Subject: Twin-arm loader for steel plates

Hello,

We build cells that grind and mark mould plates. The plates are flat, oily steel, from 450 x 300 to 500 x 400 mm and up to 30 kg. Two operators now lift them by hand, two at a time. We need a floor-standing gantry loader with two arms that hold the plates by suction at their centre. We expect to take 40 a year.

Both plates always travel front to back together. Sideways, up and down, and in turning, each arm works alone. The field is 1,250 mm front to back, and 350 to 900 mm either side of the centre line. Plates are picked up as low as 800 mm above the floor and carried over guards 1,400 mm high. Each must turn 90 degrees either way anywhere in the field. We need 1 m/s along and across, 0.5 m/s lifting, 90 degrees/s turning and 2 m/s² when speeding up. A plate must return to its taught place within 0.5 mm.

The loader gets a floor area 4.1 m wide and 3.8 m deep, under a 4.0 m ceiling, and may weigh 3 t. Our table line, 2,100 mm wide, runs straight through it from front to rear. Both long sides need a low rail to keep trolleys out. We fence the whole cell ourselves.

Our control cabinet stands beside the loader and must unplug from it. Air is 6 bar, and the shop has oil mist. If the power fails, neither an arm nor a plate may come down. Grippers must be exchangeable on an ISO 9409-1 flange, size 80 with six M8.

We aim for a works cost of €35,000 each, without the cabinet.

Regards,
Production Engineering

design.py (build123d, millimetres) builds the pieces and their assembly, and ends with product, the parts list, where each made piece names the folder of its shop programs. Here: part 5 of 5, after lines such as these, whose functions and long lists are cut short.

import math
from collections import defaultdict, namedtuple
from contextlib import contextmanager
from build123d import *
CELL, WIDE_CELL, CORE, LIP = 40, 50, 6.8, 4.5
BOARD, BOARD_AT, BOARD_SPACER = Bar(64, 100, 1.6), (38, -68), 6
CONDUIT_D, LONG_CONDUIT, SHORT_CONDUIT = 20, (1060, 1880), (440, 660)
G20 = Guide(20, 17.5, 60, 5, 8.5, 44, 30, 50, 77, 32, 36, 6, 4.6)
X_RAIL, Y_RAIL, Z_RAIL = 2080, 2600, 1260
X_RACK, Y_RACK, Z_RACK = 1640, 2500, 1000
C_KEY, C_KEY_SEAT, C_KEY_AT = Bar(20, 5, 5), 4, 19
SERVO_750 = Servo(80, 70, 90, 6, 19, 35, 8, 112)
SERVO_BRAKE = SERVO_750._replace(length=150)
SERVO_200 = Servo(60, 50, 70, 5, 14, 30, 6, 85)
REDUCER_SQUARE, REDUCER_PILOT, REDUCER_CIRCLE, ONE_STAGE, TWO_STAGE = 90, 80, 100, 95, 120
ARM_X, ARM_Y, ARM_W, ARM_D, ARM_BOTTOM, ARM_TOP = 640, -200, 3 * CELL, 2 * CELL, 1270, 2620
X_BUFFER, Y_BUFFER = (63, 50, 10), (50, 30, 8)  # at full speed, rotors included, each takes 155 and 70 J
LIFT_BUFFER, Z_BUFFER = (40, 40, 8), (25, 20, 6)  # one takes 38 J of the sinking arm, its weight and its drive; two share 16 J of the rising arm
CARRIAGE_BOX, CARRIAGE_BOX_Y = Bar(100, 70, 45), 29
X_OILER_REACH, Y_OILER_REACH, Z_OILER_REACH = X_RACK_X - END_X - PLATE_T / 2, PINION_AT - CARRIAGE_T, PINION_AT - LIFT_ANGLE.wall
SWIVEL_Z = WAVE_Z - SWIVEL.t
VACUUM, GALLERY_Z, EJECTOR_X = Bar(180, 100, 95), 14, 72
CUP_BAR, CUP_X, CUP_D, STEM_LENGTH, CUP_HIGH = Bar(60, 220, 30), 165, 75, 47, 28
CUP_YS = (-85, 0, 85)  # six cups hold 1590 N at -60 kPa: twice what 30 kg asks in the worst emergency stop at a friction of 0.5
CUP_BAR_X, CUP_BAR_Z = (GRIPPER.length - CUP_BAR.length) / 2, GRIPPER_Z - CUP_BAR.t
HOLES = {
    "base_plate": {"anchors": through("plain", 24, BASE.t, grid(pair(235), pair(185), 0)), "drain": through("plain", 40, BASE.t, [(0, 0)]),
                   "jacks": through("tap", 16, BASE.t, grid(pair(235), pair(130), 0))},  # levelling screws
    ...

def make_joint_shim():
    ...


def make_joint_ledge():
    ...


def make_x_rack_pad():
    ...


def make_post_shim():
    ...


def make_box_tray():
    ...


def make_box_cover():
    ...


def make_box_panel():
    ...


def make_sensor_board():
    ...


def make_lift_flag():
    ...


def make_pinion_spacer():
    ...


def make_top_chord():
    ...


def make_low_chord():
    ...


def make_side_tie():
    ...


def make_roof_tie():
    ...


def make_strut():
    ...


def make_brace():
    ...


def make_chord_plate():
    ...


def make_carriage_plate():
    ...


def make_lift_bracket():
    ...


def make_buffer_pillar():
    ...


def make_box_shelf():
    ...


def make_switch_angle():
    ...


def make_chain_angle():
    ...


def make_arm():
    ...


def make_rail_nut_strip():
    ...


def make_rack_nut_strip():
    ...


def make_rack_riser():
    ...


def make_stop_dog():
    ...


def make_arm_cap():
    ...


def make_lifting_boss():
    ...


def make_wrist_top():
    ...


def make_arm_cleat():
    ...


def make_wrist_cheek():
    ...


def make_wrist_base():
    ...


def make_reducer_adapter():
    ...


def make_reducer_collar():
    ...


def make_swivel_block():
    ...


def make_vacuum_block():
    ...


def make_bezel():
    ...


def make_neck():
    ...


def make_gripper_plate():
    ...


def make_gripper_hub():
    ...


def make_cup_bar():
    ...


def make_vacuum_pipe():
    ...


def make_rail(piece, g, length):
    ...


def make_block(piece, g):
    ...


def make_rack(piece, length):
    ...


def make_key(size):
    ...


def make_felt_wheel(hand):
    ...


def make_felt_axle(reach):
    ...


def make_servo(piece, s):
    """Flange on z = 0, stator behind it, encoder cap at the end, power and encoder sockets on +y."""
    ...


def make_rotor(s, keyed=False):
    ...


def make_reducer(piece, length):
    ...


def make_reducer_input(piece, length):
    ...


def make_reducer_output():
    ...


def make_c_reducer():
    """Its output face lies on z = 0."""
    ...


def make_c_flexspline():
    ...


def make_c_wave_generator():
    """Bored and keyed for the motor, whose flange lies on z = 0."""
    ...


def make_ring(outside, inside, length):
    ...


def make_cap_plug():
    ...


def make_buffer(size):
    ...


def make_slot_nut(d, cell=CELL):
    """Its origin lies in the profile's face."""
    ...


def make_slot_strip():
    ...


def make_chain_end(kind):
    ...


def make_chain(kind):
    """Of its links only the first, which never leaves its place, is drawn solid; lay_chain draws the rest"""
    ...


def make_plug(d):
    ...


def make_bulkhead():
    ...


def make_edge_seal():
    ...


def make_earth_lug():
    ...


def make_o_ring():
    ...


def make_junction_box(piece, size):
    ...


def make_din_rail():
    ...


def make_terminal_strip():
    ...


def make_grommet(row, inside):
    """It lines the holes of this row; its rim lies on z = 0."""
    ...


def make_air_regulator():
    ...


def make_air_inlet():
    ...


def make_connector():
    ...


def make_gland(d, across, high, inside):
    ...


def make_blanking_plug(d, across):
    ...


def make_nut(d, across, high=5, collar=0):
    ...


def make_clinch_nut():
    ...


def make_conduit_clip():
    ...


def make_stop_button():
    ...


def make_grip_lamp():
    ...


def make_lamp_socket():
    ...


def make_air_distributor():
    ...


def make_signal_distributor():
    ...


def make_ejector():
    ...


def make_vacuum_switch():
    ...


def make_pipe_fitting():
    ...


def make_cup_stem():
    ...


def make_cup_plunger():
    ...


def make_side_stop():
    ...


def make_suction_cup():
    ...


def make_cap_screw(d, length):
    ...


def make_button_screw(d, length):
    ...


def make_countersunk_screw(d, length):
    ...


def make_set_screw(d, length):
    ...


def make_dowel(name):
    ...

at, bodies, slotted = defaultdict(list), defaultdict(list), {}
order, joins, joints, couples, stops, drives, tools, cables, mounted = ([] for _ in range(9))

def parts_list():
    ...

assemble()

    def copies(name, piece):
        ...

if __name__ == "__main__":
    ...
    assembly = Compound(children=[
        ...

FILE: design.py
        *copies("Air distributor", make_air_distributor()),  # Air distributor
        *copies("Carriage plate", make_carriage_plate()),  # Carriage plate
        *copies("Z block", make_block("z_block", G20)),  # Z block
        *copies("Y reducer", make_reducer("y_reducer", ONE_STAGE)),  # Y reducer
        *copies("Y sun shaft", make_reducer_input("y_sun_shaft", ONE_STAGE)),  # Y sun shaft
        *copies("Y output shaft", make_reducer_output()),  # Y output shaft
        *copies("Y servo", make_servo("y_servo", SERVO_750)),  # Y servo
        *copies("Y rotor", make_rotor(SERVO_750)),  # Y rotor
        *copies("Y oiler axle", make_felt_axle(Y_OILER_REACH)),  # Y oiler axle
        *copies("Y felt wheel", make_felt_wheel(1)),  # Y felt wheel
        *copies("Y buffer", make_buffer(Y_BUFFER)),  # Y buffer
        *copies("Z buffer", make_buffer(Z_BUFFER)),  # Z buffer
        *copies("Switch angle", make_switch_angle()),  # Switch angle
        *copies("Chain angle", make_chain_angle()),  # Chain angle
        *copies("Z chain end", make_chain_end("Z")),  # Z chain end
        *copies("Arm", make_arm()),  # Arm
        *copies("Slot strip", make_slot_strip()),  # Slot strip
        *copies("Arm grommet", make_grommet(HOLES["arm"]["cables"], 11.6)),  # Arm grommet
        *copies("Rail nut strip", make_rail_nut_strip()),  # Rail nut strip
        *copies("Rack nut strip", make_rack_nut_strip()),  # Rack nut strip
        *copies("Z rail", make_rail("z_rail", G20, Z_RAIL)),  # Z rail
        *copies("Rack riser", make_rack_riser()),  # Rack riser
        *copies("Z rack", make_rack("z_rack", Z_RACK)),  # Z rack
        *copies("Slot nut M4", make_slot_nut(4)),  # Slot nut M4
        *copies("Lift bracket", make_lift_bracket()),  # Lift bracket
        *copies("Z reducer", make_reducer("z_reducer", TWO_STAGE)),  # Z reducer
        *copies("Z sun shaft", make_reducer_input("z_sun_shaft", TWO_STAGE)),  # Z sun shaft
        *copies("Z output shaft", make_reducer_output()),  # Z output shaft
        *copies("Z servo", make_servo("z_servo", SERVO_BRAKE)),  # Z servo
        *copies("Z rotor", make_rotor(SERVO_BRAKE)),  # Z rotor
        *copies("Z oiler axle", make_felt_axle(Z_OILER_REACH)),  # Z oiler axle
        *copies("Z felt wheel", make_felt_wheel(-1)),  # Z felt wheel
        *copies("Stop dog", make_stop_dog()),  # Stop dog
        *copies("Box shelf", make_box_shelf()),  # Box shelf
        *copies("Carriage box", make_junction_box("carriage_box", CARRIAGE_BOX)),  # Carriage box
        *copies("Arm cap", make_arm_cap()),  # Arm cap
        *copies("Lifting boss", make_lifting_boss()),  # Lifting boss
        *copies("Wrist top", make_wrist_top()),  # Wrist top
        *copies("Grip lamp", make_grip_lamp()),  # Grip lamp
        *copies("Lamp socket", make_lamp_socket()),  # Lamp socket
        *copies("Wrist cheek", make_wrist_cheek()),  # Wrist cheek
        *copies("Wrist base", make_wrist_base()),  # Wrist base
        *copies("Reducer adapter", make_reducer_adapter()),  # Reducer adapter
        *copies("C reducer", make_c_reducer()),  # C reducer
        *copies("C wave generator", make_c_wave_generator()),  # C wave generator
        *copies("C flexspline", make_c_flexspline()),  # C flexspline
        *copies("C servo", make_servo("c_servo", SERVO_200)),  # C servo
        *copies("C rotor", make_rotor(SERVO_200, keyed=True)),  # C rotor
        *copies("Signal distributor", make_signal_distributor()),  # Signal distributor
        *copies("Swivel block", make_swivel_block()),  # Swivel block
        *copies("Vacuum block", make_vacuum_block()),  # Vacuum block
        *copies("Gallery plug", make_set_screw(10, 8)),  # Gallery plug
        *copies("O-ring", make_o_ring()),  # O-ring
        *copies("Vacuum switch", make_vacuum_switch()),  # Vacuum switch
        *copies("Bezel", make_bezel()),  # Bezel
        *copies("Ejector", make_ejector()),  # Ejector
        *copies("Pipe fitting", make_pipe_fitting()),  # Pipe fitting
        *copies("Vacuum pipe", make_vacuum_pipe()),  # Vacuum pipe
        *copies("Neck", make_neck()),  # Neck
        *copies("Gripper plate", make_gripper_plate()),  # Gripper plate
        *copies("Cup bar", make_cup_bar()),  # Cup bar
        *copies("Side stop", make_side_stop()),  # Side stop
        *copies("Cup stem", make_cup_stem()),  # Cup stem
        *copies("Suction cup", make_suction_cup()),  # Suction cup
        *copies("Gripper hub", make_gripper_hub()),  # Gripper hub
        *copies("Low chord", make_low_chord()),  # Low chord
        *copies("Top chord", make_top_chord()),  # Top chord
        *copies("Side tie", make_side_tie()),  # Side tie
        *copies("Roof tie", make_roof_tie()),  # Roof tie
        *copies("Strut", make_strut()),  # Strut
        *copies("Wide slot nut", make_slot_nut(8, WIDE_CELL)),  # Wide slot nut
        *copies("Brace", make_brace()),  # Brace
        *copies("Chord plate", make_chord_plate()),  # Chord plate
        *copies("Air inlet", make_air_inlet()),  # Air inlet
        *copies("Conduit clip", make_conduit_clip()),  # Conduit clip
        *copies("Long conduit", make_ring(CONDUIT_D, CONDUIT_D - 3, LONG_CONDUIT[1] - LONG_CONDUIT[0])),  # Long conduit
        *copies("Short conduit", make_ring(CONDUIT_D, CONDUIT_D - 3, SHORT_CONDUIT[1] - SHORT_CONDUIT[0])),  # Short conduit
        *copies("Box tray", make_box_tray()),  # Box tray
        *copies("Clinch nut", make_clinch_nut()),  # Clinch nut
        *copies("Edge seal", make_edge_seal()),  # Edge seal
        *copies("Blanking plug", make_blanking_plug(25, 30)),  # Blanking plug
        *copies("Gland nut", make_nut(25, 32)),  # Gland nut
        *copies("Cable gland", make_gland(25, 30, 26, 18.5)),  # Cable gland
        *copies("Small gland", make_gland(12, 15, 20, 6.5)),  # Small gland
        *copies("Small gland nut", make_nut(12, 17)),  # Small gland nut
        *copies("Small plug", make_blanking_plug(12, 15)),  # Small plug
        *copies("Box panel", make_box_panel()),  # Box panel
        *copies("Earth lug", make_earth_lug()),  # Earth lug
        *copies("Air regulator", make_air_regulator()),  # Air regulator
        *copies("Board spacer", make_ring(6, 3.2, BOARD_SPACER)),  # Board spacer
        *copies("Sensor board", make_sensor_board()),  # Sensor board
        *copies("Box cover", make_box_cover()),  # Box cover
        *copies("Stop button", make_stop_button()),  # Stop button
        *copies("Button nut", make_nut(22, 27)),  # Button nut
        *copies("Lock nut M6", make_nut(6, 10, 5.2, 1.8)),  # Lock nut M6
        *copies("Power connector", make_bulkhead()),  # Power connector
        *copies("Signal connector", make_connector()),  # Signal connector
        *copies("DIN rail", make_din_rail()),  # DIN rail
        *copies("Terminal strip", make_terminal_strip()),  # Terminal strip
        *copies("Joint ledge", make_joint_ledge()),  # Joint ledge
        *copies("Joint shim", make_joint_shim()),  # Joint shim
        *copies("Post shim", make_post_shim()),  # Post shim
        *copies("X rack pad", make_x_rack_pad()),  # X rack pad
        *copies("Pinion spacer", make_pinion_spacer()),  # Pinion spacer
        *copies("Lift flag", make_lift_flag()),  # Lift flag
        *copies("Buffer pillar", make_buffer_pillar()),  # Buffer pillar
        *copies("Arm cleat", make_arm_cleat()),  # Arm cleat
        *copies("Reducer collar", make_reducer_collar()),  # Reducer collar
        *copies("Cup plunger", make_cup_plunger()),  # Cup plunger
        *copies("Cap plug", make_cap_plug()),  # Cap plug
        *copies("Lift buffer", make_buffer(LIFT_BUFFER)),  # Lift buffer
        *copies("C key", make_key(C_KEY)),  # C key
        *copies("Encoder connector", make_bulkhead()),  # Encoder connector
        *copies("X chain", make_chain("X")),  # X chain
        *copies("Y chain", make_chain("Y")),  # Y chain
        *copies("Z chain", make_chain("Z")),  # Z chain
        *copies("Plug M8", make_plug(8)),  # Plug M8
        *copies("Plug M12", make_plug(12)),  # Plug M12
        *copies("Plug M23", make_plug(23)),  # Plug M23
        *copies("Pull dowel", make_dowel("Pull dowel")),  # Pull dowel
        *copies("Lift dowel", make_dowel("Lift dowel")),  # Lift dowel
        *copies("Wrist dowel", make_dowel("Wrist dowel")),  # Wrist dowel
        *copies("Tool dowel", make_dowel("Tool dowel")),  # Tool dowel
        *copies("Centre dowel", make_dowel("Centre dowel")),  # Centre dowel
        *copies("Stop pin", make_dowel("Stop pin")),  # Stop pin
        *copies("Collar pin", make_dowel("Collar pin")),  # Collar pin
        *copies("Button screw M4x5", make_button_screw(4, 5)),  # Button screw M4x5
        *copies("Button screw M4x8", make_button_screw(4, 8)),  # Button screw M4x8
        *copies("Button screw M4x10", make_button_screw(4, 10)),  # Button screw M4x10
        *copies("Button screw M5x10", make_button_screw(5, 10)),  # Button screw M5x10
        *copies("Button screw M6x12", make_button_screw(6, 12)),  # Button screw M6x12
        *copies("Button screw M6x16", make_button_screw(6, 16)),  # Button screw M6x16
        *copies("Button screw M8x16", make_button_screw(8, 16)),  # Button screw M8x16
        *copies("Button screw M8x20", make_button_screw(8, 20)),  # Button screw M8x20
        *copies("Button screw M10x16", make_button_screw(10, 16)),  # Button screw M10x16
        *copies("Button screw M10x30", make_button_screw(10, 30)),  # Button screw M10x30
        *copies("Cap screw M3x12", make_cap_screw(3, 12)),  # Cap screw M3x12
        *copies("Cap screw M4x12", make_cap_screw(4, 12)),  # Cap screw M4x12
        *copies("Cap screw M4x16", make_cap_screw(4, 16)),  # Cap screw M4x16
        *copies("Cap screw M4x20", make_cap_screw(4, 20)),  # Cap screw M4x20
        *copies("Cap screw M4x55", make_cap_screw(4, 55)),  # Cap screw M4x55
        *copies("Cap screw M5x12", make_cap_screw(5, 12)),  # Cap screw M5x12
        *copies("Cap screw M5x14", make_cap_screw(5, 14)),  # Cap screw M5x14
        *copies("Cap screw M5x16", make_cap_screw(5, 16)),  # Cap screw M5x16
        *copies("Cap screw M5x18", make_cap_screw(5, 18)),  # Cap screw M5x18
        *copies("Cap screw M5x20", make_cap_screw(5, 20)),  # Cap screw M5x20
        *copies("Cap screw M5x65", make_cap_screw(5, 65)),  # Cap screw M5x65
        *copies("Cap screw M6x16", make_cap_screw(6, 16)),  # Cap screw M6x16
        *copies("Cap screw M6x20", make_cap_screw(6, 20)),  # Cap screw M6x20
        *copies("Cap screw M6x25", make_cap_screw(6, 25)),  # Cap screw M6x25
        *copies("Cap screw M6x30", make_cap_screw(6, 30)),  # Cap screw M6x30
        *copies("Cap screw M6x35", make_cap_screw(6, 35)),  # Cap screw M6x35
        *copies("Cap screw M6x40", make_cap_screw(6, 40)),  # Cap screw M6x40
        *copies("Cap screw M8x20", make_cap_screw(8, 20)),  # Cap screw M8x20
        *copies("Cap screw M8x22", make_cap_screw(8, 22)),  # Cap screw M8x22
        *copies("Cap screw M8x25", make_cap_screw(8, 25)),  # Cap screw M8x25
        *copies("Cap screw M8x30", make_cap_screw(8, 30)),  # Cap screw M8x30
        *copies("Cap screw M8x35", make_cap_screw(8, 35)),  # Cap screw M8x35
        *copies("Cap screw M8x45", make_cap_screw(8, 45)),  # Cap screw M8x45
        *copies("Cap screw M8x90", make_cap_screw(8, 90)),  # Cap screw M8x90
        *copies("Cap screw M8x100", make_cap_screw(8, 100)),  # Cap screw M8x100
        *copies("Cap screw M10x35", make_cap_screw(10, 35)),  # Cap screw M10x35
        *copies("Cap screw M10x110", make_cap_screw(10, 110)),  # Cap screw M10x110
        *copies("Cap screw M12x20", make_cap_screw(12, 20)),  # Cap screw M12x20
        *copies("Cap screw M16x40", make_cap_screw(16, 40)),  # Cap screw M16x40
        *copies("Countersunk screw M4x8", make_countersunk_screw(4, 8)),  # Countersunk screw M4x8
        *copies("Countersunk screw M4x12", make_countersunk_screw(4, 12)),  # Countersunk screw M4x12
        *copies("Countersunk screw M5x16", make_countersunk_screw(5, 16)),  # Countersunk screw M5x16
        *copies("Countersunk screw M6x18", make_countersunk_screw(6, 18)),  # Countersunk screw M6x18
        *copies("Countersunk screw M8x20", make_countersunk_screw(8, 20)),  # Countersunk screw M8x20
        *copies("Countersunk screw M8x30", make_countersunk_screw(8, 30)),  # Countersunk screw M8x30
        *copies("Countersunk screw M8x35", make_countersunk_screw(8, 35)),  # Countersunk screw M8x35
        *copies("Countersunk screw M10x30", make_countersunk_screw(10, 30)),  # Countersunk screw M10x30
        *copies("Set screw M3x4", make_set_screw(3, 4)),  # Set screw M3x4
        *copies("Set screw M5x5", make_set_screw(5, 5)),  # Set screw M5x5
        *copies("Set screw M6x10", make_set_screw(6, 10)),  # Set screw M6x10
        *copies("Set screw M8x20", make_set_screw(8, 20)),  # Set screw M8x20
        *copies("Set screw M16x20", make_set_screw(16, 20)),  # Set screw M16x20
    ])

    product = {
        "name": "Four-axis twin-arm gantry loader",
        "yearly": 40,
        "pieces": parts_list(),
        "bodies": bodies,
        "joins": joins,  # MIG welds, their beads not drawn; the threadlocker on all screws of moving bodies isn't listed
        "joints": joints,  # all run from stop to stop; the loader works inside its user's fence
        "stops": stops,
        "tolerances": {"together": [["Column flange", "Head flange"], ["Joint pad", "Joint plate"], ["Carriage plate", "Lift bracket"]]},  # dowel holes reamed through both
        "couples": sorted(couples, key=lambda c: " " in c["drive"]),
        "drives": drives,
        "tools": tools,
        # The cabinet (breakers, PLC, seven servo drives with overload trips, safety relays, 24 V 10 A supply) stands apart and plugs into the three connectors.
        # Each servo has a screened chain cable of its own, with its earth core, unbroken from the 16 A power connector (21 phases and 4 brake cores on 32 poles):
        #   X 400 V, 4.7 A, 9 A peak, 4G1.5, 9 mm; Y 200 V, 4.4 A, 13 A peak, 4G1.5, 9 mm; C 200 V, 1.6 A, 5 A peak, 4G0.5, 7 mm;
        #   Z 200 V, 4.4 A, 13 A peak, 4G1.5 and a screened pair for the brake (24 V 0.5 A from the drive's brake output), 11 mm.
        # 5 V 0.2 A from each drive to its encoder: a screened 6 mm cable of its own, unbroken from the encoder connector.
        # Earth: the motors' earth cores and screens end on the power connector's frame, and a 6 mm2 bond runs from there to the bridge's right truck;
        #   from the terminal strip to the column and on to both box covers.
        # Only 24 V passes the signal connector, the terminal strip, the 14 mm loom, the bridge box, the 7 mm leads and the carriage boxes.
        # That feed leaves the cabinet through a 2 A electronic breaker, which guards the connector's 3 A contacts and the cables ahead of the boards' fuses.
        # 24 V 0.9 A through the right sensor board's 1.5 A fuse: five proximity switches, three light barriers and two vacuum switches (PLC inputs),
        #   four ejectors, two lamps and the grease pump (PLC outputs); 4 mm leads from the board, the boxes and the signal distributors.
        # 24 V 0.2 A by a 6 mm cable through the front beam to the left board: light barrier, pressure switch, stop button.
        # The operator's stop button is on the cabinet, outside the fence; the two on the columns are for whoever works inside. Each opens two channels
        #   of the safety relays: the drives brake on their ramp, then their contactors drop and the Z brakes close.
        # Air at 6 bar: inlet unit, regulator, 12 mm hose through the front beam to the bridge, 6 mm to each wrist. A stop or a power cut leaves the air on
        #   and the ejectors sucking; if its pressure falls, their check valves hold the grip while the loads are set down.
        "cables": cables,
        "order": order,
        "show": [{"move": {"Z1": 600, "Z2": 600}, "seconds": 1.5},
                 {"move": {"X": -650, "Y1": -280, "Y2": 280, "C1": 90, "C2": -90}, "seconds": 1.3},
                 {"move": {"Z1": 200, "Z2": 200}, "seconds": 1.1},
                 {"move": {"X": 380, "Y1": 270, "Y2": -270, "Z1": 500, "Z2": 500, "C1": 0, "C2": 0}, "seconds": 1.6},
                 {"move": {"X": 0, "Y1": 0, "Y2": 0, "Z1": 0, "Z2": 0}, "seconds": 1.3}],
        "carries": [{"on": [f"Cup bar-{2 * n - 1}", f"Cup bar-{2 * n}"], "newtons": 300} for n in (1, 2)],
        "stands": False,
        "mounted": mounted,
        "spec": {"grams": 2230000,
                 "flows": [{"of": "air", "bar": 0.85, "in": (ARM_X + CUP_X, ARM_Y + CUP_YS[-1], CUP_BAR_Z - STEM_LENGTH), "out": (ARM_X + EJECTOR_X, ARM_Y, SWIVEL_Z + 10), "bore": 5}]},  # vacuum
    }
